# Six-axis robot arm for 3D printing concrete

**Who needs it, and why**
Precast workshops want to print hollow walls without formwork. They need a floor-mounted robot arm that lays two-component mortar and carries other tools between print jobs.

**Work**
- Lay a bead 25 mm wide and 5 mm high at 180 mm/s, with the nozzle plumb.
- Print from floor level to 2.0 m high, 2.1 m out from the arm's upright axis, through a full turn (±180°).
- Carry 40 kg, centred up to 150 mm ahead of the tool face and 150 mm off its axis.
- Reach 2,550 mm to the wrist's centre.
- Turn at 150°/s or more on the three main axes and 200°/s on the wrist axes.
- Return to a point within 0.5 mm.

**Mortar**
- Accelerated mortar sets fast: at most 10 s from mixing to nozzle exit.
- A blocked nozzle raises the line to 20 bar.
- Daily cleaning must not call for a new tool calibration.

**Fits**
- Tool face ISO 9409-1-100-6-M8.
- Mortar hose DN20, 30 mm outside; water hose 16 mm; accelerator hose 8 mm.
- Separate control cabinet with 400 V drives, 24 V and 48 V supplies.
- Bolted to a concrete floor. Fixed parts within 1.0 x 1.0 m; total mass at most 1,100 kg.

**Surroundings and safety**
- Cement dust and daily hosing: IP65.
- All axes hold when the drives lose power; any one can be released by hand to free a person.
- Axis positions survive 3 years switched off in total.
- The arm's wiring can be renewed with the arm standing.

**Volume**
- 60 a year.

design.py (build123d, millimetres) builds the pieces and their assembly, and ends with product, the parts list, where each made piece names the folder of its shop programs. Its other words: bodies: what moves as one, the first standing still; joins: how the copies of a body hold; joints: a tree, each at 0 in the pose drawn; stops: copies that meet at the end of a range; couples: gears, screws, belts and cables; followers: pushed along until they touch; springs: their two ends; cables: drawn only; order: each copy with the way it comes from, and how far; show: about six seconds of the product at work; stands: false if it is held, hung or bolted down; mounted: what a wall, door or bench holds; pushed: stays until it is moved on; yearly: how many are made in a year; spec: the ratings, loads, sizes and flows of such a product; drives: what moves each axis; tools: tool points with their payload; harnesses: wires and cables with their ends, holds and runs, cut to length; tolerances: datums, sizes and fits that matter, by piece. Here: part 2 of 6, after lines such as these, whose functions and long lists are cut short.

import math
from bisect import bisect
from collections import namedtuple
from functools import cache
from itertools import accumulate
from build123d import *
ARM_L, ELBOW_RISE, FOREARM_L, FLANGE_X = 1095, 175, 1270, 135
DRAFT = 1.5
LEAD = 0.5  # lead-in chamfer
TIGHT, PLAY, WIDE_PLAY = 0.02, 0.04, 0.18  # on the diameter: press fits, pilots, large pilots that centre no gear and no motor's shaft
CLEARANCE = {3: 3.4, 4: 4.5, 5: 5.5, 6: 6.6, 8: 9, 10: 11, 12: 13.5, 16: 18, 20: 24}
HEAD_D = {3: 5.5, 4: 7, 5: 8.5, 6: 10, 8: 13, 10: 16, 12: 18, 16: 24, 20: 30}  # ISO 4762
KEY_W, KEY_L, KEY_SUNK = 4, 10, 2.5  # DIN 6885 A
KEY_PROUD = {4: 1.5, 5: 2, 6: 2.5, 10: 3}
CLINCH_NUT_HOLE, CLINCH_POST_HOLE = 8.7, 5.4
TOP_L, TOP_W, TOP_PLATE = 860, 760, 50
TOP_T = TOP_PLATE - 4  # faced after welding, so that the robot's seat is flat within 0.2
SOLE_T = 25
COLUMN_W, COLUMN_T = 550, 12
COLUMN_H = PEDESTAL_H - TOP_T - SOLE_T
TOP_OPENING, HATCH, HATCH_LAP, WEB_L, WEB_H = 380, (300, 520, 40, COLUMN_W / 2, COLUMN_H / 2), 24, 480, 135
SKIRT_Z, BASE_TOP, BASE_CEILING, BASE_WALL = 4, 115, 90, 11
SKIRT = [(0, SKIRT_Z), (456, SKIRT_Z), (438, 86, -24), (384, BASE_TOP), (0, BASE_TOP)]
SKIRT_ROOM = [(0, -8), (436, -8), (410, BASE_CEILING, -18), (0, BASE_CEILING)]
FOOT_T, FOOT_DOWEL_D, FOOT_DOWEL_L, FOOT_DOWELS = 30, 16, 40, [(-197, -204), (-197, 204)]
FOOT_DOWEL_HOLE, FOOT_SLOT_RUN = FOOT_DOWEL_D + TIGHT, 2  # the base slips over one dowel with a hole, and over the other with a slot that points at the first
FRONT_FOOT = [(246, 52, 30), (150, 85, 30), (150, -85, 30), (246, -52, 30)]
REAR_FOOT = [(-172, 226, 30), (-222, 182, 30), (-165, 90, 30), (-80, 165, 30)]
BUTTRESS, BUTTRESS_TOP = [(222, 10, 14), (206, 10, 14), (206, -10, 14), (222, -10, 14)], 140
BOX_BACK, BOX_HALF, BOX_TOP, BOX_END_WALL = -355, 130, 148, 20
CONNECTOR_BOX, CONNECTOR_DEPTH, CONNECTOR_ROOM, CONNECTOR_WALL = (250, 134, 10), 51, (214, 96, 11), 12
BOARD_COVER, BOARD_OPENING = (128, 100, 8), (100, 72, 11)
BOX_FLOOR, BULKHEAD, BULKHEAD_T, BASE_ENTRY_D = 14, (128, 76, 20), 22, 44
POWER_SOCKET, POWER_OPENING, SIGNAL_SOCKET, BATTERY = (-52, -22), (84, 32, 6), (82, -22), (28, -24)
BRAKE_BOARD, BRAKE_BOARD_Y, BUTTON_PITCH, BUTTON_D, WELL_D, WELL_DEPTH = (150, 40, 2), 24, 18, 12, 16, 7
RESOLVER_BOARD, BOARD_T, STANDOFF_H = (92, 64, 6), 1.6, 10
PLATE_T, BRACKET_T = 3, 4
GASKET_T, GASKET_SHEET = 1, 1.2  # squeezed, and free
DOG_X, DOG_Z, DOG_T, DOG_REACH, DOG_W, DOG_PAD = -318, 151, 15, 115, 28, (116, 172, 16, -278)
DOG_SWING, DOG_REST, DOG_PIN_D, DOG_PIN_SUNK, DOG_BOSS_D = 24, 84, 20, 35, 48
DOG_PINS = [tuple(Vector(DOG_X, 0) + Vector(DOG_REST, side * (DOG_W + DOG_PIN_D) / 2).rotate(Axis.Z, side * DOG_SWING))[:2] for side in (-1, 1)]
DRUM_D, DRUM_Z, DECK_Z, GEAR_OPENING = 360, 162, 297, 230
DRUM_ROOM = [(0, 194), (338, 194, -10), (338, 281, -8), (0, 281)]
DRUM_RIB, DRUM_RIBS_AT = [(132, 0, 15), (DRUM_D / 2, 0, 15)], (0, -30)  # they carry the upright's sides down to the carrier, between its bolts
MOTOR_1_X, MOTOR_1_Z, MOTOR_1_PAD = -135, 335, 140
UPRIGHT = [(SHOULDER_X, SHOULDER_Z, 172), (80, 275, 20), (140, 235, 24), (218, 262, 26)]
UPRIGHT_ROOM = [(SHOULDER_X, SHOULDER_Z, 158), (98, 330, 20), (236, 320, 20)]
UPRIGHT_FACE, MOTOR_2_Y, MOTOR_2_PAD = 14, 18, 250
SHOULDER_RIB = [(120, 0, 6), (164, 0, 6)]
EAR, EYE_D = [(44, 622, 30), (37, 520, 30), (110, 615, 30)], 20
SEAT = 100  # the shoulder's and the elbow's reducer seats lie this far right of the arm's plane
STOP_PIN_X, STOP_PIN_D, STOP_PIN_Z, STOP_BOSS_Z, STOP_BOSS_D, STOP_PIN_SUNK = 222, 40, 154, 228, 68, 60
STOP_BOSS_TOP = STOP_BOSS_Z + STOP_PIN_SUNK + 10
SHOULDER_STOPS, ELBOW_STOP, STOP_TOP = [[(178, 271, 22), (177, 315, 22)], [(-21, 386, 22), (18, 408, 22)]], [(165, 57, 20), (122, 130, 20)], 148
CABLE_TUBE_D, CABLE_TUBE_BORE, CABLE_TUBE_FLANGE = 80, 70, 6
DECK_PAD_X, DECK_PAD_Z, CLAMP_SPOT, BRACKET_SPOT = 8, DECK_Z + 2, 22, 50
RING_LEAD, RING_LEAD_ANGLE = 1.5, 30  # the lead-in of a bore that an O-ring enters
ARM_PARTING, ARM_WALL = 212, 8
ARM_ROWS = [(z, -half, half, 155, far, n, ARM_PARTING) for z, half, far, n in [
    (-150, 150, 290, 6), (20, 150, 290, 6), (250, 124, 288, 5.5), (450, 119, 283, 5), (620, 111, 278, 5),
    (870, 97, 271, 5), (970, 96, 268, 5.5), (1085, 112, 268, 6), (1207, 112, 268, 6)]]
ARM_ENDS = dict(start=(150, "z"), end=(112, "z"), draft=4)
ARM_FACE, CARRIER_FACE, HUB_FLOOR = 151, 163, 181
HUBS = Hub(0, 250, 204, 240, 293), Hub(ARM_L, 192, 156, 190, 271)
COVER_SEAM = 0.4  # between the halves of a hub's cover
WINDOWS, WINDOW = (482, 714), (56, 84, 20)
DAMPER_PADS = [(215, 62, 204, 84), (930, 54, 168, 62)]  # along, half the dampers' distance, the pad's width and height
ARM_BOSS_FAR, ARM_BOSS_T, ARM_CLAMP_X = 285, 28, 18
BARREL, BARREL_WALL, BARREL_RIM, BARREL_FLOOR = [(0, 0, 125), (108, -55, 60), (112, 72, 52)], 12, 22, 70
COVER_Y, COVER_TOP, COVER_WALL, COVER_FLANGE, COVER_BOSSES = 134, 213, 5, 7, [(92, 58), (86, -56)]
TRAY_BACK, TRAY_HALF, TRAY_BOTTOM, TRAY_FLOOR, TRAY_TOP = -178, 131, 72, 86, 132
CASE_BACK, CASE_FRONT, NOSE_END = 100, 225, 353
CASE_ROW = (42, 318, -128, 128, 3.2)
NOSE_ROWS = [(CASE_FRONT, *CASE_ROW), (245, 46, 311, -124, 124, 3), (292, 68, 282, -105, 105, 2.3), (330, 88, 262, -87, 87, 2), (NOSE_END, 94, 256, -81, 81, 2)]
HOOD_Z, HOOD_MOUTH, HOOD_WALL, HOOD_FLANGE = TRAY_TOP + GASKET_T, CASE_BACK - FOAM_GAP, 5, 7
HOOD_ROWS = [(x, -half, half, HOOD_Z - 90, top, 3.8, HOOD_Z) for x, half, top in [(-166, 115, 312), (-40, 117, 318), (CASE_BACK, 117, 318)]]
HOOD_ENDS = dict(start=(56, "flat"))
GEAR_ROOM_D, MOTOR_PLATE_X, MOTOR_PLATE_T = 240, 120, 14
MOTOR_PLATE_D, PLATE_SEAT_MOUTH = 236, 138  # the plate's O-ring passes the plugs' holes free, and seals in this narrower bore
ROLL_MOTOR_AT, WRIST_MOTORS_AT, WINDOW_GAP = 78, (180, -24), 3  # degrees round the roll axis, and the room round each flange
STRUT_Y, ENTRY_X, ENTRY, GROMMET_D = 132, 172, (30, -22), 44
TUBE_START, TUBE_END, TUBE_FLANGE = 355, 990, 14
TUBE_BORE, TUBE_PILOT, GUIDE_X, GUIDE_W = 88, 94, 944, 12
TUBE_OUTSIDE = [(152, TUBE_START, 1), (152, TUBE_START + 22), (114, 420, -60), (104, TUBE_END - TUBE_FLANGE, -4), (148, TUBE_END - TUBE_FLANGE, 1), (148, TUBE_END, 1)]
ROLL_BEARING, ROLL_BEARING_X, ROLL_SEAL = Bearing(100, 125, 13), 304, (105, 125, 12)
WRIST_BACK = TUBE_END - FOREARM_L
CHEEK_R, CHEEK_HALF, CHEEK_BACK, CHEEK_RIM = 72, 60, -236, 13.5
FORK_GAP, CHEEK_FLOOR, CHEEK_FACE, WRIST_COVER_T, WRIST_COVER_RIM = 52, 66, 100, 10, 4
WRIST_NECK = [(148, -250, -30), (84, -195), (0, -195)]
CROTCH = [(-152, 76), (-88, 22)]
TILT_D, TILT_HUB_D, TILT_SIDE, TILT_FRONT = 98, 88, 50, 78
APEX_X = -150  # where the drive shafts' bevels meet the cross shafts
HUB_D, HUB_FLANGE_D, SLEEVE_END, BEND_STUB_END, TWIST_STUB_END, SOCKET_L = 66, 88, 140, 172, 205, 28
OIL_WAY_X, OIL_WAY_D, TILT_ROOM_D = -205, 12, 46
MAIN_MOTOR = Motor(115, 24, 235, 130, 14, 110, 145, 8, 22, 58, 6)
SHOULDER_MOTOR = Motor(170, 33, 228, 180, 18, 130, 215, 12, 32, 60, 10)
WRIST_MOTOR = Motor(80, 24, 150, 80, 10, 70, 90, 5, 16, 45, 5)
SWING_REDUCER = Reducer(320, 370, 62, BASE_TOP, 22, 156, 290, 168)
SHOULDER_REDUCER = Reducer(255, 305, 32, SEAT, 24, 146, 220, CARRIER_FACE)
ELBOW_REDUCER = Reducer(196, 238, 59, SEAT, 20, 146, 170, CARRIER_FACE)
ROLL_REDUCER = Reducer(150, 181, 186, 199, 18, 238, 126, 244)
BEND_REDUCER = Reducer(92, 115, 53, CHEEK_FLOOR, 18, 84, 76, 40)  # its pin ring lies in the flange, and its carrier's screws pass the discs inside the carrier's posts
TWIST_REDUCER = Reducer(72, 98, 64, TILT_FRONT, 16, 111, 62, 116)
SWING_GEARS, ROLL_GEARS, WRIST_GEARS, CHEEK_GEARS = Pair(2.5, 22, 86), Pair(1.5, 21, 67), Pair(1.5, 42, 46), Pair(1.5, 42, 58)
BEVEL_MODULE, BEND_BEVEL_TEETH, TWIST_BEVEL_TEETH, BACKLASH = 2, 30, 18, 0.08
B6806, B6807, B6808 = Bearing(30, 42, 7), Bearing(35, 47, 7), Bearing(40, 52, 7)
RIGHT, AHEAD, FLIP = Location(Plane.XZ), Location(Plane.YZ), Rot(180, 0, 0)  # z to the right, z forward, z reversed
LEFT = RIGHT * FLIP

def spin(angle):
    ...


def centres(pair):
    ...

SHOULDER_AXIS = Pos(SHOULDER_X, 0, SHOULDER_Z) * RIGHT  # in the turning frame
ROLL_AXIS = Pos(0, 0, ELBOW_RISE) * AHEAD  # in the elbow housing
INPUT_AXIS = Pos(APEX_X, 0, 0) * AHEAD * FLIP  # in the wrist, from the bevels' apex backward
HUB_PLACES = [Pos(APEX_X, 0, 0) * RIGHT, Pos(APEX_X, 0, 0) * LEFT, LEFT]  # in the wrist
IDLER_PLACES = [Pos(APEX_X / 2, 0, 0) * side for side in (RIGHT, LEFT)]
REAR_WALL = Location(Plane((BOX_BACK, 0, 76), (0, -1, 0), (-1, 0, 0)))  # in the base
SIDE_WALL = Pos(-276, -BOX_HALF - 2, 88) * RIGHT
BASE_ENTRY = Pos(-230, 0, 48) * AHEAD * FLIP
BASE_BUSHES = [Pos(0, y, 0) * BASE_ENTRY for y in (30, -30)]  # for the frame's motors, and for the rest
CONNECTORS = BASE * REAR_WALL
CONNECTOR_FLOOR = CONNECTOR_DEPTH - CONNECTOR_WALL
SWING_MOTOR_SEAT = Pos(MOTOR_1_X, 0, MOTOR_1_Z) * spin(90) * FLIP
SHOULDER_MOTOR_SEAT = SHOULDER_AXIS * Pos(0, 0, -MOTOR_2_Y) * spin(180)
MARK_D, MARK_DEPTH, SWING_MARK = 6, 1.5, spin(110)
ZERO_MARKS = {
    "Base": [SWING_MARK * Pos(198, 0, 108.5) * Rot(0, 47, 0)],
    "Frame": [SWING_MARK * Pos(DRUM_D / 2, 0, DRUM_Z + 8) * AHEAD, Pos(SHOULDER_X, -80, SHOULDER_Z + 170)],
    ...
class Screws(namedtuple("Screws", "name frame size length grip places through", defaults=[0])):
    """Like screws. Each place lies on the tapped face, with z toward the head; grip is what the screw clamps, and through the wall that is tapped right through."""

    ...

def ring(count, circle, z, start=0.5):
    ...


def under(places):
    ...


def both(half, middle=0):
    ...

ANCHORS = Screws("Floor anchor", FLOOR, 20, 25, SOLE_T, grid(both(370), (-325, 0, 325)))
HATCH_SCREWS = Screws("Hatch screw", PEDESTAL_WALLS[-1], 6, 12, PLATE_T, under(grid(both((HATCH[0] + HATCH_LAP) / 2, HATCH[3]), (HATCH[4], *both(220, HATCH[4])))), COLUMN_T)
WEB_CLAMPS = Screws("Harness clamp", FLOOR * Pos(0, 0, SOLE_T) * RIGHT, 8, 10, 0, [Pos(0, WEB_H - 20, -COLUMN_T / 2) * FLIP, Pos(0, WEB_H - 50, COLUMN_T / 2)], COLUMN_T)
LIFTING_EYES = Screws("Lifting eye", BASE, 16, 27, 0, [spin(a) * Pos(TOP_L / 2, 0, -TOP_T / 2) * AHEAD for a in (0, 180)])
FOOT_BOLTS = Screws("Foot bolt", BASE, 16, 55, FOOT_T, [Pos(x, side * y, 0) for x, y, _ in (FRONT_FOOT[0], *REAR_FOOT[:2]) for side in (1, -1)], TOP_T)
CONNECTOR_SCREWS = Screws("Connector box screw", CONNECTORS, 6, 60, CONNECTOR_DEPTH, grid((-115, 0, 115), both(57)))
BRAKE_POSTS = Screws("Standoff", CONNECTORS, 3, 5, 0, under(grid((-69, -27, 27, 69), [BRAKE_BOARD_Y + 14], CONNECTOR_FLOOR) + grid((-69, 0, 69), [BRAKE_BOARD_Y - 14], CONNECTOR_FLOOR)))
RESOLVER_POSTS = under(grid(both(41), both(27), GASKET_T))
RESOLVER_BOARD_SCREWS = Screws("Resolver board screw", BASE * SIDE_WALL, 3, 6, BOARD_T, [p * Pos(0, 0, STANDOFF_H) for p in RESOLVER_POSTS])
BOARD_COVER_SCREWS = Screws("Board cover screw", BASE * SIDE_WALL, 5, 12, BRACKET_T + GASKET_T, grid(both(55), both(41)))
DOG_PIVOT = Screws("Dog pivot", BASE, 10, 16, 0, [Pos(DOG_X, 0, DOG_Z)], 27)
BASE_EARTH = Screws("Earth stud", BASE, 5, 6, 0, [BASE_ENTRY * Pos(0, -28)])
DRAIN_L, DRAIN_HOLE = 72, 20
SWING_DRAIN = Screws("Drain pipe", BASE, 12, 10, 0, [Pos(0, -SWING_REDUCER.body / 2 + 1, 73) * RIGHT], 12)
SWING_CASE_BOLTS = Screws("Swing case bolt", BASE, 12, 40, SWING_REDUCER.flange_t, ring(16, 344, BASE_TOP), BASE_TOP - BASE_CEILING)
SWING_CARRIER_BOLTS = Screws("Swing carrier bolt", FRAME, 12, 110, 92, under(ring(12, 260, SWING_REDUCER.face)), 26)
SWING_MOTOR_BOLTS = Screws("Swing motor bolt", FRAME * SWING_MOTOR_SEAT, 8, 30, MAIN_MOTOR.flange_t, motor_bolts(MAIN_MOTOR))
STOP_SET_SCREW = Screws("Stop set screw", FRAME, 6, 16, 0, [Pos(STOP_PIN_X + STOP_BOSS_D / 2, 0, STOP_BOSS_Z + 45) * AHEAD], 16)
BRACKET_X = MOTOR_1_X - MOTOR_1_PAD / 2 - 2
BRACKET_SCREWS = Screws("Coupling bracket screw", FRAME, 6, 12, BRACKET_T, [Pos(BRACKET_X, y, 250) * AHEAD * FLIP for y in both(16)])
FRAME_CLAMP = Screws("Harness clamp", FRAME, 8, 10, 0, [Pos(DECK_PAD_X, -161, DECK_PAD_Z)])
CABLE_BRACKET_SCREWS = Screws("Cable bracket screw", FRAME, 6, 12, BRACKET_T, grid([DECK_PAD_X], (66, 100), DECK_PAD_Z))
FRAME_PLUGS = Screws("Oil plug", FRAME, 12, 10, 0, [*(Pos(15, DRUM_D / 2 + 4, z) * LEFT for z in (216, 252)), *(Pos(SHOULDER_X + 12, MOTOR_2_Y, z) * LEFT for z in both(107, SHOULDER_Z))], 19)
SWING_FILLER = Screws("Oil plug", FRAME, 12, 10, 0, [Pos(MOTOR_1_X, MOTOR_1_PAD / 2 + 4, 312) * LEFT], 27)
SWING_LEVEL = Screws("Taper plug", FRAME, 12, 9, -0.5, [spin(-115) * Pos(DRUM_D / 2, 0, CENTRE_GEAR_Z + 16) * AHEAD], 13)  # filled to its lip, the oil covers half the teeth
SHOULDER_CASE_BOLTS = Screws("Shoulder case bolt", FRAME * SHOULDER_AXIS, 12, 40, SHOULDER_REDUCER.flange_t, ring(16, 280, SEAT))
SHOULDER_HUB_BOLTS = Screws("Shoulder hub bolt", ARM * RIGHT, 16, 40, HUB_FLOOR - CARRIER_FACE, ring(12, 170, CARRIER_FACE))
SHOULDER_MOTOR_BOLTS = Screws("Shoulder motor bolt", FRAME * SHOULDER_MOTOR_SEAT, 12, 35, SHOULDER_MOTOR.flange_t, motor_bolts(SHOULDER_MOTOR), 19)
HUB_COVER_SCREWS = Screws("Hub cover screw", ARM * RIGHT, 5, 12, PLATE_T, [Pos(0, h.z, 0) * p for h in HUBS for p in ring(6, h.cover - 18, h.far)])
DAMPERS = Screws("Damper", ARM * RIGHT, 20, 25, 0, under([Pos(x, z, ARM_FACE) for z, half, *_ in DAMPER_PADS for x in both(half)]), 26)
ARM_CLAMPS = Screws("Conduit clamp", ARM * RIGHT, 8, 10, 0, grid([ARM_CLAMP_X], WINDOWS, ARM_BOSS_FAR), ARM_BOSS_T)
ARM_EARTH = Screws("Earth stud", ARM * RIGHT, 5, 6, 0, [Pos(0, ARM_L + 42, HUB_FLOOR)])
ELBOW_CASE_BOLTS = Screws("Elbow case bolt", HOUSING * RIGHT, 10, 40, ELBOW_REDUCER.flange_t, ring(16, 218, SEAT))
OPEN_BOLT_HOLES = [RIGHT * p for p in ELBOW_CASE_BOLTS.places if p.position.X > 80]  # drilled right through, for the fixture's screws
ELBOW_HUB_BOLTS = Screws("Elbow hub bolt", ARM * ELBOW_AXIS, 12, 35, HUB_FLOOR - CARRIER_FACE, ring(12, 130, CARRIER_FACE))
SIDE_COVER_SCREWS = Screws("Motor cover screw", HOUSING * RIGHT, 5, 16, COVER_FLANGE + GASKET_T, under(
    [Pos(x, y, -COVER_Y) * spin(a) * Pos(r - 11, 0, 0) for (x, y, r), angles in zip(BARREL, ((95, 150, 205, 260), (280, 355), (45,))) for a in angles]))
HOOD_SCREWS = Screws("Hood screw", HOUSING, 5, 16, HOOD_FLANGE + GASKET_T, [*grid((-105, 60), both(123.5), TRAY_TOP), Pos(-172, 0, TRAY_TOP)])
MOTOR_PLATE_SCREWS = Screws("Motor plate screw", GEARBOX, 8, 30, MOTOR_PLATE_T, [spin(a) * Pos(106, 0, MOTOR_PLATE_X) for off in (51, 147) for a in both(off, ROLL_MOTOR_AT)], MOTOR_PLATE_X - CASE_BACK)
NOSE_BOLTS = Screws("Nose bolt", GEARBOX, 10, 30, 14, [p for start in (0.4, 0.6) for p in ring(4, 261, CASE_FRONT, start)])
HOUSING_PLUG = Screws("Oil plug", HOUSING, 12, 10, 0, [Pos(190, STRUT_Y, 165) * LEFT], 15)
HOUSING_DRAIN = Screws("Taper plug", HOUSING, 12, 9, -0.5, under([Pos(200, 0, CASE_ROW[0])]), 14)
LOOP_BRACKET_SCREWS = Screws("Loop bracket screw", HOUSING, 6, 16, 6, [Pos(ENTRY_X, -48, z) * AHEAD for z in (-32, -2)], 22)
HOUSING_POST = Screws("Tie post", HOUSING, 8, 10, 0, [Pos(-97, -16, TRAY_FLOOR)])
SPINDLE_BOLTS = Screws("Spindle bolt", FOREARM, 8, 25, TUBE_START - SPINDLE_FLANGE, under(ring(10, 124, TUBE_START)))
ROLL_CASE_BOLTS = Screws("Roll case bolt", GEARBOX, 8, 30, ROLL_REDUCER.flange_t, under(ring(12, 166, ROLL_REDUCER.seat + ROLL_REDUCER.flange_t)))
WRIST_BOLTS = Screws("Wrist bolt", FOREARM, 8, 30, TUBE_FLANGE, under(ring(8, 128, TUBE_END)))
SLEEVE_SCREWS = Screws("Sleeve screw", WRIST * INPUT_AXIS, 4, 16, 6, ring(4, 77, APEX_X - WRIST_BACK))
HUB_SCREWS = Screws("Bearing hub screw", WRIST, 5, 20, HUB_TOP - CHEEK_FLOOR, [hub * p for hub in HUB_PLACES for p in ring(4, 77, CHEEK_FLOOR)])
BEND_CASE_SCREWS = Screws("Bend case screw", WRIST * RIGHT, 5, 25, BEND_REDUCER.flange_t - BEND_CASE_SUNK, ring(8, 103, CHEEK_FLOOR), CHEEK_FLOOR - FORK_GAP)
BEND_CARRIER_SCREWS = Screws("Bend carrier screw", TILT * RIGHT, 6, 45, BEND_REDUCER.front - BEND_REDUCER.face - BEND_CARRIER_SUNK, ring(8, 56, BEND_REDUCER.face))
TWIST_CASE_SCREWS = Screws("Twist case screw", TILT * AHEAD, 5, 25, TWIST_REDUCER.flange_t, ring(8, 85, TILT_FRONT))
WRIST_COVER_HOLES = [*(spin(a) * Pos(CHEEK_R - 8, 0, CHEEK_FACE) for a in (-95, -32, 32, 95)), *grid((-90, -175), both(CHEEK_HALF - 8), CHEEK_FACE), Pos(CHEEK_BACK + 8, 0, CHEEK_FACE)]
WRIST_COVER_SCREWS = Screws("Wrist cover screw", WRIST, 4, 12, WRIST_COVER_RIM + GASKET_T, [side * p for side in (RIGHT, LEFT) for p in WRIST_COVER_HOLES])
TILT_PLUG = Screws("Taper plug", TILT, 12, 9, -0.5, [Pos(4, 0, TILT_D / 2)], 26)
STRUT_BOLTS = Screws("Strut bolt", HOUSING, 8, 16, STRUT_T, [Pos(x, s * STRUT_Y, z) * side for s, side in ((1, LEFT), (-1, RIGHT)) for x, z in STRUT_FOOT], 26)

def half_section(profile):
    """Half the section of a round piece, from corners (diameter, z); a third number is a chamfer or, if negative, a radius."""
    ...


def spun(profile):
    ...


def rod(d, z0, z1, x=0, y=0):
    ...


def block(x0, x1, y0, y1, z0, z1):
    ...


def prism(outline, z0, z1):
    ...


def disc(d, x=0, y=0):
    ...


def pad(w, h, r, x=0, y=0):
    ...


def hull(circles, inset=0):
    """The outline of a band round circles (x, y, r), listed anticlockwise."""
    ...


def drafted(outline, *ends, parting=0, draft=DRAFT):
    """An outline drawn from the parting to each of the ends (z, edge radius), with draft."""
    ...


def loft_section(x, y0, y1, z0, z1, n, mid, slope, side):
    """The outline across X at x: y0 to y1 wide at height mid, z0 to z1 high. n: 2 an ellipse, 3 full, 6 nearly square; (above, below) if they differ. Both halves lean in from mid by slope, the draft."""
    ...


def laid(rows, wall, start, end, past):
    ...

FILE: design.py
def body(rows, wall=0.0, start=None, end=None, side=0, past=1.0, draft=1.5, at=Plane.XY):
    """A smooth solid along X through rows (x, y0, y1, z0, z1, n, mid); n and mid may be left off; mid = z0 (a flat bottom) is for solid bodies with square or dome ends only.
    start, end: (depth, "dome", "y", "z" or "flat") closes that end inside the first or last x, round or with an edge radius, and the next row lies further in than depth; None cuts it square and leaves it open.
    With wall: the room inside, which runs past an open end. side: 1 or -1 gives only what lies above or below mid; a room then reaches 1 past it, so that a half shell is the one less the other. at: where X, Y and Z lie."""
    rows = [(*r[:6], r[6] - side * bool(wall)) for r in laid(rows, wall, start, end, past)]
    near = [(rows[max(k - 1, 0)], rows[min(k + 1, len(rows) - 1)]) for k in range(len(rows))]
    steep = [min(math.hypot(1, max(abs(b[1] - a[1]), abs(b[2] - a[2])) / (b[0] - a[0])), 4) for a, b in near]
    return Solid.make_loft([at * loft_section(*r, math.tan(math.radians(draft)) * s, side) for r, s in zip(rows, steep)])


def tapped(*joints):
    holes = []
    for s in joints:
        steps = [(s.core, -s.thread), (s.core, -s.drilled)] * (not s.through)
        hole = spun([(0, 0), (s.size, 0), (s.size, -s.thread), *steps, (0, -s.drilled)])
        holes += [p * hole for p in s.places]
    return holes


def sink_d(screws):
    return math.ceil(HEAD_D[screws.size] + 1)


def cleared(screws, sink=0):
    """Clearance holes through what the screws clamp, counterbored for their heads by sink."""
    d, top = CLEARANCE[screws.size], screws.grip
    counterbore = [(sink_d(screws), top), (sink_d(screws), top + sink)] * bool(sink)
    hole = spun([(0, 0), (d, 0), (d, top), *counterbore, (0, top + sink)])
    return [p * hole for p in screws.places]


def blind_hole(size, depth):
    return spun([(0, 1), (size, 1), (size, -depth), (0, -depth - 0.3 * size)])


def zero_marks(piece):
    return [p * blind_hole(MARK_D, MARK_DEPTH) for p in ZERO_MARKS[piece]]


def keyway(bore, width, z0, z1):
    return block(0, bore / 2 + KEY_PROUD[width] + 0.3, -width / 2, width / 2, z0, z1)


def key_place(d, z):
    return Pos(d / 2 - KEY_SUNK, 0, z) * AHEAD


def key_shape(width=KEY_W, length=KEY_L, height=KEY_SUNK + KEY_PROUD[KEY_W]):
    return prism(hull([(0, y, width / 2) for y in both((length - width) / 2)]), 0, height)


def half_tooth(module, teeth, r):
    """Half the angle that a 20 degree involute tooth spans at radius r."""
    pitch_r, involute = module * teeth / 2, lambda a: math.tan(a) - a
    base_r = pitch_r * math.cos(math.radians(20))
    return (math.pi * module / 2 - BACKLASH) / (2 * pitch_r) + involute(math.radians(20)) - involute(math.acos(min(base_r / r, 1)))


def tip_d(module, teeth):
    return module * (teeth + 2)


def toothed(module, teeth):
    """The outline of a hobbed gear; a tooth stands on +x."""
    pitch_r = module * teeth / 2
    root_r, tip_r = pitch_r - 1.25 * module, pitch_r + module
    foot_r = root_r + 0.42 * module
    edge = lambda r, side, more=0: Vector(r, 0).rotate(Axis.Z, side * math.degrees(half_tooth(module, teeth, r) + more / r))
    flanks = [[edge(root_r, side, 0.2 * module), *(edge(foot_r + (tip_r - foot_r) * k / 6, side) for k in range(7))] for side in (-1, 1)]
    tooth = [Edge.make_spline(flanks[0]), Edge.make_three_point_arc(flanks[0][-1], (tip_r, 0), flanks[1][-1]), Edge.make_spline(flanks[1][::-1]),
             Edge.make_line(flanks[1][0], flanks[0][0].rotate(Axis.Z, 360 / teeth))]
    return Face(Wire([e.rotate(Axis.Z, 360 * k / teeth) for k in range(teeth) for e in tooth]))


def bent(points, thickness, z0, z1):
    """A strip of sheet folded along a middle line, with an inside radius of one thickness."""
    with BuildSketch() as side:
        with BuildLine():
            FilletPolyline(*points, radius=1.5 * thickness)
        trace(line_width=thickness)
    return prism(side.sketch.face(), z0, z1)


def polygon(points, radius=0):
    with BuildSketch() as flat:
        add(Face(Wire.make_polygon(points)))
        if radius:
            fillet(flat.vertices(), radius)
    return flat.sketch.face()


def hexagon(across):
    return polygon([Vector(across / math.sqrt(3), 0).rotate(Axis.Z, 60 * k) for k in range(6)])


# ================================================================ castings: the outer body, the room inside, then the machined piece
# "stock" is what the foundry leaves on machined faces.
CUT = Mode.SUBTRACT


@cache
def base_skin(stock=0):
    box_l = -140 - BOX_BACK - 3
    box = drafted(pad(box_l, 2 * BOX_HALF, 12, -140 - box_l / 2), (BOX_TOP, 8), parting=SKIRT_Z)
    with BuildPart() as skin:
        add(box)
        add(spun([(0, BASE_TOP - 14), (386, BASE_TOP - 14), (398, BOX_TOP + 1), (0, BOX_TOP + 1)]), mode=CUT)
        add(drafted(hull(BUTTRESS), (BUTTRESS_TOP, 6), parting=SKIRT_Z))
        revolve(half_section(SKIRT))
        for foot in (FRONT_FOOT, REAR_FOOT, [(x, -y, r) for x, y, r in REAR_FOOT[::-1]]):
            add(drafted(hull(foot), (FOOT_T + 2, 4), (-stock, 0), parting=SKIRT_Z))
        add(drafted(pad(*DOG_PAD), (DOG_Z + stock, 0), parting=BOX_TOP - 4))
        add([wall * prism(pad(*cover), -11, stock) for wall, cover in ((REAR_WALL, CONNECTOR_BOX), (SIDE_WALL, BOARD_COVER))])
        if stock:
            add(drafted(disc(SKIRT[3][0]), (BASE_TOP + stock, 0), parting=BASE_TOP, draft=20))
    return skin.solid()


def base_room():
    """The room under the skirt drains; the skirt's wall and a floor shut the electrics' room off from it."""
    with BuildPart() as room:
        room_l = -150 - BOX_BACK - BOX_END_WALL
        add(drafted(pad(room_l, 2 * (BOX_HALF - BASE_WALL), 12, -150 - room_l / 2), (BOX_TOP - BASE_WALL, 6), parting=BOX_FLOOR))
        add(spun([(0, 0), (454, 0), (434, BASE_CEILING - 10), (420, BOX_TOP), (0, BOX_TOP)]), mode=CUT)
        add(drafted(pad(150, DOG_PAD[1] + 4, 8, DOG_PAD[3] + 3), (DOG_Z - DOG_PIVOT.through, 0), parting=BOX_TOP, draft=5), mode=CUT)
        add([drafted(disc(DOG_BOSS_D, *p), (DOG_Z - DOG_PIN_SUNK - BASE_WALL, 4), parting=BOX_TOP, draft=5) for p in DOG_PINS], mode=CUT)
        revolve(half_section(SKIRT_ROOM))
        add(BASE_ENTRY * prism(pad(*BULKHEAD), -BULKHEAD_T, 0), mode=CUT)
        add([p * rod(BASE_ENTRY_D, -BULKHEAD_T - 10, 1) for p in BASE_BUSHES])
    return room.solid()


def seat_bore(d, z0, z1, lead=LEAD, angle=45):
    """A bore with a lead-in at its mouth, z1."""
    out = math.copysign(lead / math.tan(math.radians(angle)), z1 - z0)
    return spun([(0, z0), (d, z0), (d, z1 - out), (d + 2 * lead, z1), (0, z1)])


def foot_slot():
    x, middle = FOOT_DOWELS[1]
    return hull([(x, y, FOOT_DOWEL_HOLE / 2) for y in both(FOOT_SLOT_RUN / 2, middle)])


def make_base():
    with BuildPart() as base:
        add(base_skin())
        add(base_room(), mode=CUT)
        add(seat_bore(SWING_REDUCER.body, BASE_CEILING - 1, BASE_TOP), mode=CUT)
        add(REAR_WALL * prism(pad(*CONNECTOR_ROOM), -BOX_END_WALL - 6, 0), mode=CUT)
        add(SIDE_WALL * prism(pad(*BOARD_OPENING), -20, 0), mode=CUT)
        add([rod(DOG_PIN_D - TIGHT, DOG_Z - DOG_PIN_SUNK, DOG_Z, *p) for p in DOG_PINS], mode=CUT)
        add([*cleared(FOOT_BOLTS, 10), rod(FOOT_DOWEL_HOLE, 0, FOOT_T + 2, *FOOT_DOWELS[0]), prism(foot_slot(), 0, FOOT_T + 2)], mode=CUT)
        add([SWING_DRAIN.places[0] * rod(DRAIN_HOLE, 0, DRAIN_L), *zero_marks("Base")], mode=CUT)
        add(tapped(SWING_CASE_BOLTS, DOG_PIVOT, BASE_EARTH, CONNECTOR_SCREWS.at(REAR_WALL), BOARD_COVER_SCREWS.at(SIDE_WALL)), mode=CUT)
    return base.part


def roof(z0, z1, half=200):
    """All between two heights, which draw together on both sides of a parting at y = 0."""
    fall = half * math.tan(math.radians(DRAFT))
    return AHEAD * prism(polygon([(0, z0), (half, z0 + fall), (half, z1 - fall), (0, z1), (-half, z1 - fall), (-half, z0 + fall)]), -400, 400)


@cache
def frame_skin(stock=0):
    with BuildPart() as drum:
        add(spun([(0, DRUM_Z - 3 * stock), (DRUM_D, DRUM_Z - 3 * stock), (DRUM_D, DECK_Z - 5, -14), (0, DECK_Z + 1)]))
        if stock:
            add(roof(DRUM_Z - 2 * stock, 400), mode=Mode.INTERSECT)
    with BuildPart() as upright:
        add(RIGHT * drafted(hull(UPRIGHT), (SEAT - 4, 6), (-UPRIGHT_FACE, 10)))
    with BuildPart() as motor_pad:
        add(RIGHT * drafted(pad(MOTOR_1_PAD, 180, 30, MOTOR_1_X, 300), (MOTOR_1_PAD / 2, 14), (-MOTOR_1_PAD / 2, 14)))
        add(roof(0, MOTOR_1_Z + 1.5 * stock) if stock else block(-300, 0, -99, 99, 0, MOTOR_1_Z), mode=Mode.INTERSECT)
    with BuildPart() as skin:
        add([drum.solid(), upright.solid(), motor_pad.solid()])
        add(RIGHT * drafted(hull(EAR), (34, 6), (-8, 6)))
        add(SHOULDER_AXIS * drafted(disc(MOTOR_2_PAD + 8), (-MOTOR_2_Y - stock, 0), draft=12))
        add(SHOULDER_AXIS * drafted(hull(SHOULDER_RIB), (0.5 - MOTOR_2_Y, 2)))
        add(SHOULDER_AXIS * drafted(disc(SHOULDER_REDUCER.flange + 12), (SEAT + stock, 0)))
        add(RIGHT * drafted(hull([(*SHOULDER_STOPS[1][0][:2], 28), (50, 430, 32)]), (SEAT - 10, 5), (-8, 5)))
        add([RIGHT * drafted(hull(stop), (STOP_TOP, 3)) for stop in SHOULDER_STOPS])
        add(RIGHT * drafted(hull([(15, 216, 20), (15, 252, 20)]), (-DRUM_D / 2 - 4 - stock, 0)))
        add(RIGHT * drafted(disc(34, MOTOR_1_X, SWING_FILLER.places[0].position.Z), (-SWING_FILLER.places[0].position.Y - stock, 0)))
        add(rod(STOP_BOSS_D, STOP_BOSS_Z - stock, 300, STOP_PIN_X) & roof(STOP_BOSS_Z - stock - (not stock), STOP_BOSS_TOP))
        add(RIGHT * drafted(pad(34, 30, 6, DECK_PAD_X, DECK_Z - 7), (160, 0), (-130, 0)))
        add(prism(polygon([(BRACKET_X - stock, 0), (BRACKET_X - stock / 2, -30), (-190, -30), (-190, 30), (BRACKET_X - stock / 2, 30)]), 236, 264) & roof(236, 264))
    return skin.solid()


def frame_rooms(stock=0):
    """The oil rooms of the swing and of the shoulder, with the bores that lead into them."""
    with BuildPart() as swing:
        revolve(half_section(DRUM_ROOM))
        add([spin(a) * prism(hull(DRUM_RIB), DRUM_Z, DECK_Z) for a in DRUM_RIBS_AT], mode=CUT)
        add(rod(GEAR_OPENING, DRUM_Z - 50, 200))
        add(Pos(MOTOR_1_X, 0, 0) * spun([(0, 230), (96, 230, -12), (96, MOTOR_1_Z + 40), (0, MOTOR_1_Z + 40)]))
    with BuildPart() as shoulder:
        add(RIGHT * drafted(hull(UPRIGHT_ROOM), (SEAT - 30, 6), (0, 6), parting=20))
        add(SHOULDER_AXIS * rod(SHOULDER_REDUCER.body - 2 * stock, 50, SEAT + stock))
        add(SHOULDER_AXIS * rod(SHOULDER_MOTOR.pilot - 2 * stock, -MOTOR_2_Y - stock, 10))
    return swing.solid(), shoulder.solid()


def make_frame():
    with BuildPart() as frame:
        add(frame_skin())
        add(frame_rooms(), mode=CUT)
        add(seat_bore(CABLE_TUBE_D, DECK_Z + 12, DRUM_ROOM[-1][1], RING_LEAD, RING_LEAD_ANGLE), mode=CUT)
        add(seat_bore(SWING_REDUCER.carrier, SWING_REDUCER.face, DRUM_Z), mode=CUT)
        add(SWING_MOTOR_SEAT * seat_bore(MAIN_MOTOR.pilot, 7, 0), mode=CUT)
        add(SHOULDER_AXIS * seat_bore(SHOULDER_REDUCER.body, SEAT - 10, SEAT), mode=CUT)
        add(SHOULDER_MOTOR_SEAT * seat_bore(SHOULDER_MOTOR.pilot, 10, 0), mode=CUT)
        add([rod(STOP_BOSS_D + 2, DRUM_Z, STOP_BOSS_Z, STOP_PIN_X), Pos(STOP_PIN_X, 0) * seat_bore(STOP_PIN_D, STOP_BOSS_Z + STOP_PIN_SUNK, STOP_BOSS_Z)], mode=CUT)
        add([RIGHT * rod(EYE_D, -20, 40, *EAR[0][:2]), *zero_marks("Frame")], mode=CUT)
        add([p * rod(spot, 0, 10) for s, spot in ((FRAME_CLAMP, CLAMP_SPOT), (CABLE_BRACKET_SCREWS, BRACKET_SPOT)) for p in s.places], mode=CUT)
        add(tapped(SWING_CARRIER_BOLTS, SWING_MOTOR_BOLTS.at(SWING_MOTOR_SEAT), SHOULDER_CASE_BOLTS.at(SHOULDER_AXIS),
                   SHOULDER_MOTOR_BOLTS.at(SHOULDER_MOTOR_SEAT), BRACKET_SCREWS, CABLE_BRACKET_SCREWS, FRAME_CLAMP, FRAME_PLUGS, SWING_FILLER, SWING_LEVEL, STOP_SET_SCREW), mode=CUT)
    return frame.part


ARM_PLANE = Plane((0, 0, 0), (0, 0, 1), (0, -1, 0))


@cache
def arm_skin(stock=0):
    with BuildPart() as skin:
        add(body(ARM_ROWS, **ARM_ENDS, at=ARM_PLANE))
        for hub in HUBS:
            add(RIGHT * drafted(disc(hub.boss + 3, 0, hub.z), (ARM_FACE - stock, 0), parting=ARM_PARTING - 5))
            add(RIGHT * drafted(disc(hub.cover + 4, 0, hub.z), (hub.far + stock, 0), parting=ARM_PARTING + 5))
        add([RIGHT * drafted(pad(w, h, 12, 0, z), (ARM_FACE - stock, 0), parting=ARM_PARTING - 15) for z, _, w, h in DAMPER_PADS])
        add([RIGHT * p * drafted(disc(40), (0, 0), parting=-16, draft=12) for p in ARM_CLAMPS.places])
    return skin.solid()


@cache
def arm_room(stock=0):
    with BuildPart() as room:
        add(body(ARM_ROWS, ARM_WALL, **ARM_ENDS, at=ARM_PLANE))
        for hub in HUBS:
            add(RIGHT * rod(hub.boss - 4, ARM_FACE, HUB_FLOOR + 2, 0, hub.z), mode=CUT)
            add(RIGHT * rod(hub.cover - 2, hub.far - 20, hub.far, 0, hub.z), mode=CUT)
            add(RIGHT * rod(hub.opening, ARM_PARTING, hub.far + stock, 0, hub.z))
        add([RIGHT * p * drafted(disc(40), (-ARM_BOSS_T, 0), draft=12) for p in ARM_CLAMPS.places], mode=CUT)
        add([RIGHT * p * drafted(disc(48), (-DAMPERS.through, 0), draft=12) for p in DAMPERS.places], mode=CUT)
        add([RIGHT * prism(pad(*WINDOW, 0, z), ARM_FACE, ARM_PARTING - 20) for z in WINDOWS])
    return room.solid()


def make_lower_arm():
    with BuildPart() as arm:
        add(arm_skin())
        add(arm_room(), mode=CUT)
        for hub, reducer, bolts in zip(HUBS, (SHOULDER_REDUCER, ELBOW_REDUCER), (SHOULDER_HUB_BOLTS, ELBOW_HUB_BOLTS)):
            axis = Pos(0, 0, hub.z) * RIGHT
            floor = rod(hub.opening - 4, HUB_FLOOR, HUB_FLOOR + 5)
            add([axis * seat_bore(reducer.carrier, CARRIER_FACE, ARM_FACE), axis * floor, *cleared(bolts.at(axis))], mode=CUT)
        add(zero_marks("Lower arm"), mode=CUT)
        add(tapped(HUB_COVER_SCREWS.at(RIGHT), DAMPERS.at(RIGHT), ARM_CLAMPS.at(RIGHT), ARM_EARTH.at(RIGHT)), mode=CUT)
    return arm.part


def tray_outline(inset=0, front=CASE_BACK):
    with BuildSketch() as flat:
        add(polygon([(TRAY_BACK + inset, inset - TRAY_HALF), (front, inset - TRAY_HALF), (front, TRAY_HALF - inset), (TRAY_BACK + inset, TRAY_HALF - inset)]))
        fillet(flat.vertices().group_by(Axis.X)[0], 68 - inset)
    return flat.sketch.face()


def case_section(x):
    return Face(Plane.XZ * loft_section(x, *CASE_ROW, 0, math.tan(math.radians(DRAFT)), 0))


@cache
def housing_skin(stock=0):
    with BuildPart() as tray:
        extrude(Pos(0, 0, TRAY_BOTTOM) * tray_outline(front=CASE_BACK + 12), TRAY_TOP - TRAY_BOTTOM)
        fillet([e for e in tray.edges().group_by(Axis.Z)[0] if e.center().X < CASE_BACK], 30)
    with BuildPart() as skin:
        add(tray.solid())
        extrude(case_section(CASE_BACK), CASE_FRONT + stock - CASE_BACK, dir=(1, 0, 0))
        add(RIGHT * spun([(0, SEAT - 1), (ELBOW_REDUCER.flange + 5, SEAT - 1), (ELBOW_REDUCER.flange + 8, 150), (0, 150)]), mode=CUT)
        add(RIGHT * drafted(hull(BARREL), (SEAT + 3, 0), (-COVER_Y - stock, 0)))
        add(RIGHT * drafted(hull(ELBOW_STOP), (STOP_TOP, 3)))
        add(RIGHT * drafted(hull([(146, 220, 20), (146, 194, 20), (190, 165, 20)]), (STRUT_Y + stock, 0), (-STRUT_Y - stock, 0)))
        add(RIGHT * drafted(pad(40, 84, 6, ENTRY_X - 17, -20), (72, 0), (-66, 0)))
        if stock:  # a web stays in the reducer's bore, to hold the casting by
            add(RIGHT * drafted(disc(ELBOW_REDUCER.body - 2 * stock), (BARREL_FLOOR + 10, 4), parting=SEAT + 4), mode=CUT)
    return skin.solid()


def motor_window():
    """The way through the gear room's back wall for the three wrist motors; it leaves the motor plate a seat all round."""
    half, corner, angles = WRIST_MOTOR.flange / 2 + WINDOW_GAP, 10, sorted((ROLL_MOTOR_AT, *WRIST_MOTORS_AT))
    far, points = centres(WRIST_GEARS) + half, []
    for angle, following in zip(angles, [*angles[1:], angles[0] + 360]):
        crotch = half / math.tan(math.radians(following - angle) / 2)
        points += [Vector(p).rotate(Axis.Z, angle) for p in ((far - corner, -half), (far, corner - half), (far, half - corner), (far - corner, half), (crotch, half))]
    return polygon(points, 10)

@cache
def housing_room(stock=0):
    with BuildPart() as room:
        add(RIGHT * drafted(hull(BARREL, BARREL_WALL), (BARREL_FLOOR, 6), (18 - COVER_Y, 6)))
        add(RIGHT * prism(hull(BARREL, BARREL_RIM), -COVER_Y - stock, 0))
        add(ROLL_AXIS * rod(GEAR_ROOM_D + 22, CASE_BACK, CASE_FRONT), mode=CUT)
        with BuildPart(mode=Mode.PRIVATE) as well:
            extrude(Pos(0, 0, TRAY_FLOOR) * tray_outline(20), TRAY_TOP - TRAY_BOTTOM)
            fillet([e for e in well.edges().group_by(Axis.Z)[0] if e.center().X < CASE_BACK - 1], 12)
            add(RIGHT * rod(2 * TRAY_TOP + 6, BARREL_FLOOR, 150), mode=CUT)
        add(well.solid())
        add(ROLL_AXIS * prism(motor_window(), CASE_BACK, MOTOR_PLATE_X + stock))
        add(ROLL_AXIS * rod(MOTOR_PLATE_D - 2 * stock, MOTOR_PLATE_X + stock, PLATE_SEAT_MOUTH + stock))
        add(ROLL_AXIS * rod(GEAR_ROOM_D - 2 * stock, PLATE_SEAT_MOUTH + stock, CASE_FRONT + stock))
    return room.solid()


def make_elbow_housing():
    with BuildPart() as housing:
        add(housing_skin())
        add(housing_room(), mode=CUT)
        add(RIGHT * rod(ELBOW_REDUCER.flange + 3, SEAT, SEAT + 10), mode=CUT)
        add([RIGHT * seat_bore(ELBOW_REDUCER.body, BARREL_FLOOR - 1, SEAT), *(p * rod(ELBOW_CASE_BOLTS.core, BARREL_FLOOR - SEAT - 1, 0) for p in OPEN_BOLT_HOLES)], mode=CUT)
        add(ROLL_AXIS * seat_bore(GEAR_ROOM_D, CASE_FRONT - 10, CASE_FRONT), mode=CUT)
        add(ROLL_AXIS * seat_bore(MOTOR_PLATE_D, MOTOR_PLATE_X, PLATE_SEAT_MOUTH, RING_LEAD, RING_LEAD_ANGLE), mode=CUT)
        add(block(ENTRY_X, ENTRY_X + 10, -80, 80, -70, 26), mode=CUT)
        add([AHEAD * rod(GROMMET_D, ENTRY_X - 26, ENTRY_X, *ENTRY), *zero_marks("Elbow housing")], mode=CUT)
        add(tapped(ELBOW_CASE_BOLTS.at(RIGHT), SIDE_COVER_SCREWS.at(RIGHT), MOTOR_PLATE_SCREWS.at(ROLL_AXIS), NOSE_BOLTS.at(ROLL_AXIS),
                   HOOD_SCREWS, HOUSING_PLUG, HOUSING_DRAIN, LOOP_BRACKET_SCREWS, HOUSING_POST, STRUT_BOLTS), mode=CUT)
    return housing.part


@cache
def motor_cover_skin(stock=0):
    seat = -COVER_Y - GASKET_T
    with BuildPart() as cover:
        add(drafted(hull(BARREL, 3 - stock * math.tan(math.radians(DRAFT))), (seat - COVER_FLANGE, 0), parting=seat + stock))
        add(drafted(hull(BARREL, 17), (-COVER_TOP, 24), parting=seat - 1, draft=5))
        add(drafted(hull([(-72, -8, 7), (116, 14, 7)]), (-COVER_TOP - 4, 2), parting=2 - COVER_TOP, draft=15))
        add([drafted(hull([(x, y, 10), (x - 44, y - 2, 13)]), (-COVER_TOP - 4, 2), parting=2 - COVER_TOP, draft=15) for x, y in COVER_BOSSES])
        add([drafted(disc(11, *boss), (-COVER_TOP - 1, 0), parting=-COVER_TOP - 4, draft=15) for boss in COVER_BOSSES], mode=CUT)
    return cover.solid()


def motor_cover_room():
    return drafted(hull(BARREL, 17 + COVER_WALL - 0.5), (COVER_WALL - COVER_TOP, 24 - COVER_WALL), parting=4 - COVER_Y, draft=5)


def make_motor_cover():
    with BuildPart() as cover:
        add(motor_cover_skin())
        add(motor_cover_room(), mode=CUT)
        add(cleared(SIDE_COVER_SCREWS), mode=CUT)
    return cover.part


def hood_shell(wall=0):
    """The hood's outside or, with a wall, its inside; the back leans for draft."""
    lean = math.tan(math.radians(DRAFT))
    shell = body([(*r[:6], r[6] - 3 * bool(wall)) for r in HOOD_ROWS], wall, side=1, **HOOD_ENDS)
    return shell.transform_geometry(Matrix([[1, 0, lean, -lean * HOOD_Z], [0, 1, 0, 0], [0, 0, 1, 0]]))


@cache
def hood_skin(stock=0):
    with BuildPart() as skin:
        add(hood_shell())
        split(bisect_by=Plane.YZ.offset(HOOD_MOUTH), keep=Keep.BOTTOM)
        add(prism(tray_outline(front=HOOD_MOUTH), HOOD_Z - stock, HOOD_Z + HOOD_FLANGE))
    return skin.solid()


@cache
def make_hood():
    with BuildPart() as hood:
        add(hood_skin())
        add(hood_shell(HOOD_WALL), mode=CUT)
        add(cleared(HOOD_SCREWS), mode=CUT)
    return hood.part


NOSE_SPIGOT, NOSE_RECESS = 8, 333
NOSE_BACK, NOSE_WEB, NOSE_LAND, NOSE_CORED = CASE_FRONT - NOSE_SPIGOT, 240, 119, 113
NOSE_ROOM = [(0, NOSE_WEB), (218, NOSE_WEB, -8), (180, 290, -8), (0, 290)]
NOSE_OIL_WAYS, NOSE_OIL_DEPTH = ring(2, 198, NOSE_BACK), 27  # one drains its room, the other vents it
NOSE_PILOT = [(0, CASE_FRONT - NOSE_SPIGOT), (GEAR_ROOM_D - PLAY, CASE_FRONT - NOSE_SPIGOT, LEAD), (GEAR_ROOM_D - PLAY, CASE_FRONT), (0, CASE_FRONT)]
NOSE_BORE = [(ROLL_REDUCER.body, NOSE_BACK, LEAD), (ROLL_REDUCER.body, NOSE_WEB + 1), (NOSE_LAND, NOSE_WEB + 1), (NOSE_LAND, ROLL_BEARING_X - 1), (ROLL_BEARING.outside, ROLL_BEARING_X - 1),
             (ROLL_BEARING.outside, NOSE_RECESS, LEAD), (146, NOSE_RECESS), (146, NOSE_END), (330, NOSE_END), (330, NOSE_BACK)]


@cache
def nose_skin(stock=0):
    with BuildPart() as skin:
        add(body(NOSE_ROWS, at=Plane(ROLL_AXIS.inverse() * RIGHT)))
        if stock:
            extrude(skin.faces().sort_by(Axis.Z)[0], NOSE_SPIGOT + stock)
            add(drafted(disc(158), (NOSE_END + stock, 0), parting=NOSE_END - 1, draft=10))
    return skin.solid()


def make_nose():
    with BuildPart() as nose:
        add([nose_skin(), spun(NOSE_PILOT)])
        revolve(half_section(NOSE_ROOM), mode=CUT)
        revolve(half_section(NOSE_BORE), mode=Mode.INTERSECT)
        add([*cleared(NOSE_BOLTS), *(p * prism(hull([(0, 0, 10), (40, 0, 10)]), NOSE_BOLTS.grip, 70) for p in NOSE_BOLTS.places)], mode=CUT)
        add([*tapped(ROLL_CASE_BOLTS), *(p * blind_hole(OIL_WAY_D, NOSE_OIL_DEPTH) for p in under(NOSE_OIL_WAYS)), *zero_marks("Nose")], mode=CUT)
    return nose.part


def cheek_outline(inset=0):
    with BuildSketch() as flat:
        Circle(CHEEK_R - inset)
        add(pad(20 - CHEEK_BACK - 2 * inset, 2 * (CHEEK_HALF - inset), 52 - inset, (CHEEK_BACK + 20) / 2))
        fillet([v for v in flat.vertices() if -CHEEK_R < v.X < 0], 90 + inset)
    return flat.sketch.face()


def fork_gap():
    (x0, z0), (x1, z1) = CROTCH
    with BuildSketch() as side:
        add(polygon([(x0, -z0), (110, -z0), (110, z0), (x0, z0), (x1, z1), (x1, -z1)]))
        fillet([v for v in side.vertices() if abs(v.X - x1) < 1], 25)
    return RIGHT * prism(side.sketch.face(), -FORK_GAP, FORK_GAP)


@cache
def wrist_skin(stock=0):
    with BuildPart() as skin:
        add(RIGHT * drafted(cheek_outline(), (CHEEK_FACE + stock, 0), (-CHEEK_FACE - stock, 0)))
        add(AHEAD * spun([(0, WRIST_BACK - stock), (WRIST_NECK[0][0], WRIST_BACK - stock), *WRIST_NECK]))
    return skin.solid()


def wrist_room(stock=0):
    """The bevels' room with its three bores, and the gear pocket of each cheek."""
    with BuildPart() as room:
        add(RIGHT * drafted(hull([(APEX_X, 0, 44), (-212, 0, 44)]), (42, 8), (-42, 8)))
        add(INPUT_AXIS * rod(HUB_D - 2 * stock, 0, APEX_X - WRIST_BACK + stock))
        add(HUB_PLACES[0] * rod(HUB_D - 2 * stock, -CHEEK_FACE, CHEEK_FACE))
        add([side * prism(cheek_outline(CHEEK_RIM + stock), CHEEK_FLOOR + stock, CHEEK_FACE + stock) for side in (RIGHT, LEFT)])
    return room.solid()


def make_wrist_housing():
    with BuildPart() as wrist:
        add(wrist_skin())
        add([fork_gap(), wrist_room()], mode=CUT)
        add([hub * seat_bore(HUB_D, FORK_GAP - 1, CHEEK_FLOOR) for hub in HUB_PLACES], mode=CUT)
        add(RIGHT * seat_bore(BEND_REDUCER.body, FORK_GAP - 1, CHEEK_FLOOR), mode=CUT)
        add(INPUT_AXIS * seat_bore(HUB_D, 120, APEX_X - WRIST_BACK), mode=CUT)
        add([p * rod(10, FORK_GAP, CHEEK_FLOOR) for p in IDLER_PLACES], mode=CUT)
        add([RIGHT * rod(OIL_WAY_D, -CHEEK_FLOOR, CHEEK_FLOOR, OIL_WAY_X), *zero_marks("Wrist housing")], mode=CUT)
        add(tapped(WRIST_BOLTS.at(Pos(-FOREARM_L, 0, 0) * AHEAD), SLEEVE_SCREWS.at(INPUT_AXIS), HUB_SCREWS, BEND_CASE_SCREWS.at(RIGHT), WRIST_COVER_SCREWS), mode=CUT)
    return wrist.part


@cache
def tilt_skin(stock=0):
    with BuildPart() as skin:
        add(AHEAD * spin(90) * spun([(0, -TILT_D / 2 + 2), (TILT_D, -TILT_D / 2 + 2, -45), (TILT_D, TILT_FRONT + stock), (0, TILT_FRONT + stock)]))
        add(RIGHT * drafted(disc(TILT_HUB_D), (TILT_SIDE + stock, 0), (-TILT_SIDE - stock, 0)))
    return skin.solid()


def tilt_room(stock=0):
    with BuildPart() as room:
        add(AHEAD * spun([(0, -28), (TILT_ROOM_D + 2, -28, -14), (TILT_ROOM_D + 2, TILT_FRONT + stock), (0, TILT_FRONT + stock)]))
        add(LEFT * rod(TILT_ROOM_D, 0, TILT_SIDE + stock))
    return room.solid()


def make_tilting_body():
    with BuildPart() as tilt:
        add(tilt_skin())
        add(tilt_room(), mode=CUT)
        add(AHEAD * seat_bore(TWIST_REDUCER.body, TWIST_REDUCER.back - 1, TILT_FRONT), mode=CUT)
        add(LEFT * seat_bore(B6808.seat, TILT_SIDE - B6808.width, TILT_SIDE), mode=CUT)
        add(RIGHT * seat_bore(BEND_REDUCER.carrier, BEND_REDUCER.face, TILT_SIDE), mode=CUT)
        add([*tapped(BEND_CARRIER_SCREWS.at(RIGHT), TWIST_CASE_SCREWS.at(AHEAD), TILT_PLUG), *zero_marks("Tilting body")], mode=CUT)
    return tilt.part


FOREARM_TUBE = [(TUBE_PILOT, TUBE_START, LEAD), *TUBE_OUTSIDE, (TUBE_PILOT, TUBE_END, LEAD), (TUBE_PILOT, GUIDE_X), (TUBE_BORE, GUIDE_X), (TUBE_BORE, TUBE_START + 12), (TUBE_PILOT, TUBE_START + 12)]


def make_forearm_tube():
    # Tube and spindle are two pieces, as one would be longer than the lathe
    with BuildPart() as tube:
        revolve(half_section(FOREARM_TUBE))
        add([*tapped(SPINDLE_BOLTS), *cleared(WRIST_BOLTS), *zero_marks("Forearm tube")], mode=CUT)
    return tube.part


# ================================================================ pedestal
def make_pedestal_top():
    with BuildPart() as top:
        with BuildSketch(Plane.XY.offset(-TOP_T)):
            RectangleRounded(TOP_L, TOP_W, 12)
            Circle(TOP_OPENING / 2, mode=CUT)
        extrude(amount=TOP_T)
        add([*tapped(FOOT_BOLTS, LIFTING_EYES), *(Pos(*p) * blind_hole(FOOT_DOWEL_D, FOOT_DOWEL_L / 2) for p in FOOT_DOWELS)], mode=CUT)
    return top.part


def make_pedestal_wall():
    with BuildPart() as wall:
        with BuildSketch():
            Rectangle(COLUMN_W - COLUMN_T, COLUMN_H, align=Align.MIN)
        extrude(amount=COLUMN_T)
    return wall.part


def make_hatch_wall():
    with BuildPart() as wall:
        add(make_pedestal_wall())
        add([prism(pad(*HATCH), 0, COLUMN_T), *tapped(HATCH_SCREWS)], mode=CUT)
    return wall.part


def make_hatch_cover():
    width, height, radius, *centre = HATCH
    return plate(pad(width + 2 * HATCH_LAP, height + 2 * HATCH_LAP, radius, *centre), -PLATE_T, PLATE_T, HATCH_SCREWS)


def make_harness_web():
    with BuildPart() as web:
        half = [(WEB_L / 2, 0), (WEB_L / 2, 30), (25, WEB_H)]
        extrude(polygon([*half, *((-x, y) for x, y in reversed(half))]), COLUMN_T / 2, both=True)
        add(tapped(WEB_CLAMPS), mode=CUT)
    return web.part


def make_pedestal_sole():
    with BuildPart() as sole:
        with BuildSketch():
            RectangleRounded(TOP_L, TOP_W, 12)
            Circle(200, mode=CUT)
        extrude(amount=SOLE_T)
        add(cleared(ANCHORS), mode=CUT)
    return sole.part


# ================================================================ flat covers, gaskets and boards
def plate(outline, z, thickness, screws, *openings):
    with BuildPart() as flat:
        with BuildSketch(Plane.XY.offset(z)):
            add(outline)
            for opening in openings:
                add(opening, mode=CUT)
            with Locations([(p.position.X, p.position.Y) for p in screws.places]):
                Circle(CLEARANCE[screws.size] / 2, mode=CUT)
        extrude(amount=thickness)
    return flat.part


def gasket(outline, z, screws, opening):
    return plate(outline, z - (GASKET_SHEET - GASKET_T) / 2, GASKET_SHEET, screws, opening)


def make_board_cover():
    return plate(pad(*BOARD_COVER), GASKET_T, BRACKET_T, BOARD_COVER_SCREWS, *(disc(CLINCH_POST_HOLE, p.position.X, p.position.Y) for p in RESOLVER_POSTS))


def make_board_cover_gasket():
    return gasket(pad(*BOARD_COVER), 0, BOARD_COVER_SCREWS, pad(*BOARD_OPENING))


def make_connector_gasket():
    return gasket(pad(*CONNECTOR_BOX), 0, CONNECTOR_SCREWS, pad(*CONNECTOR_ROOM))


def make_motor_cover_gasket():
    return gasket(hull(BARREL, 4), -COVER_Y - GASKET_T, SIDE_COVER_SCREWS, hull(BARREL, BARREL_RIM))


def make_hood_gasket():
    return gasket(tray_outline(), TRAY_TOP, HOOD_SCREWS, tray_outline(19, CASE_BACK + 5))


OWN_COVER_SCREWS = WRIST_COVER_SCREWS._replace(places=WRIST_COVER_HOLES)


@cache
def make_wrist_gasket():
    return gasket(cheek_outline(3), CHEEK_FACE, OWN_COVER_SCREWS, cheek_outline(CHEEK_RIM))


def hub_cover_half(hub, screws):
    """Two of them close round the harness, once it is laid."""
    return plate((disc(hub.cover) & pad(2 * hub.cover, hub.cover, 1, 0, hub.cover / 2 + COVER_SEAM / 2)).face(), hub.far, PLATE_T, screws.at(Pos(0, -hub.z)), disc(GROMMET_D))


@cache
def make_shoulder_hub_cover():
    return hub_cover_half(HUBS[0], HUB_COVER_SCREWS.only(0, 3))


@cache
def make_elbow_hub_cover():
    return hub_cover_half(HUBS[1], HUB_COVER_SCREWS.only(6, 9))


def make_resolver_board():
    return plate(pad(*RESOLVER_BOARD), 0, BOARD_T, RESOLVER_BOARD_SCREWS)


def make_brake_board():
    return plate(pad(*BRAKE_BOARD), 0, BOARD_T, BRAKE_POSTS.at(Pos(0, -BRAKE_BOARD_Y)))


SOCKET_BACK = CONNECTOR_FLOOR - 4
EARTH_STUD = Screws("Earth stud", CONNECTORS, 5, 6, 0, under([Pos(-93, 24, CONNECTOR_FLOOR)]))
SIGNAL_THREAD = Screws("Signal socket", CONNECTORS, 20, 10, 0, [Pos(*SIGNAL_SOCKET, CONNECTOR_DEPTH)], CONNECTOR_WALL)  # M20 x 1.5
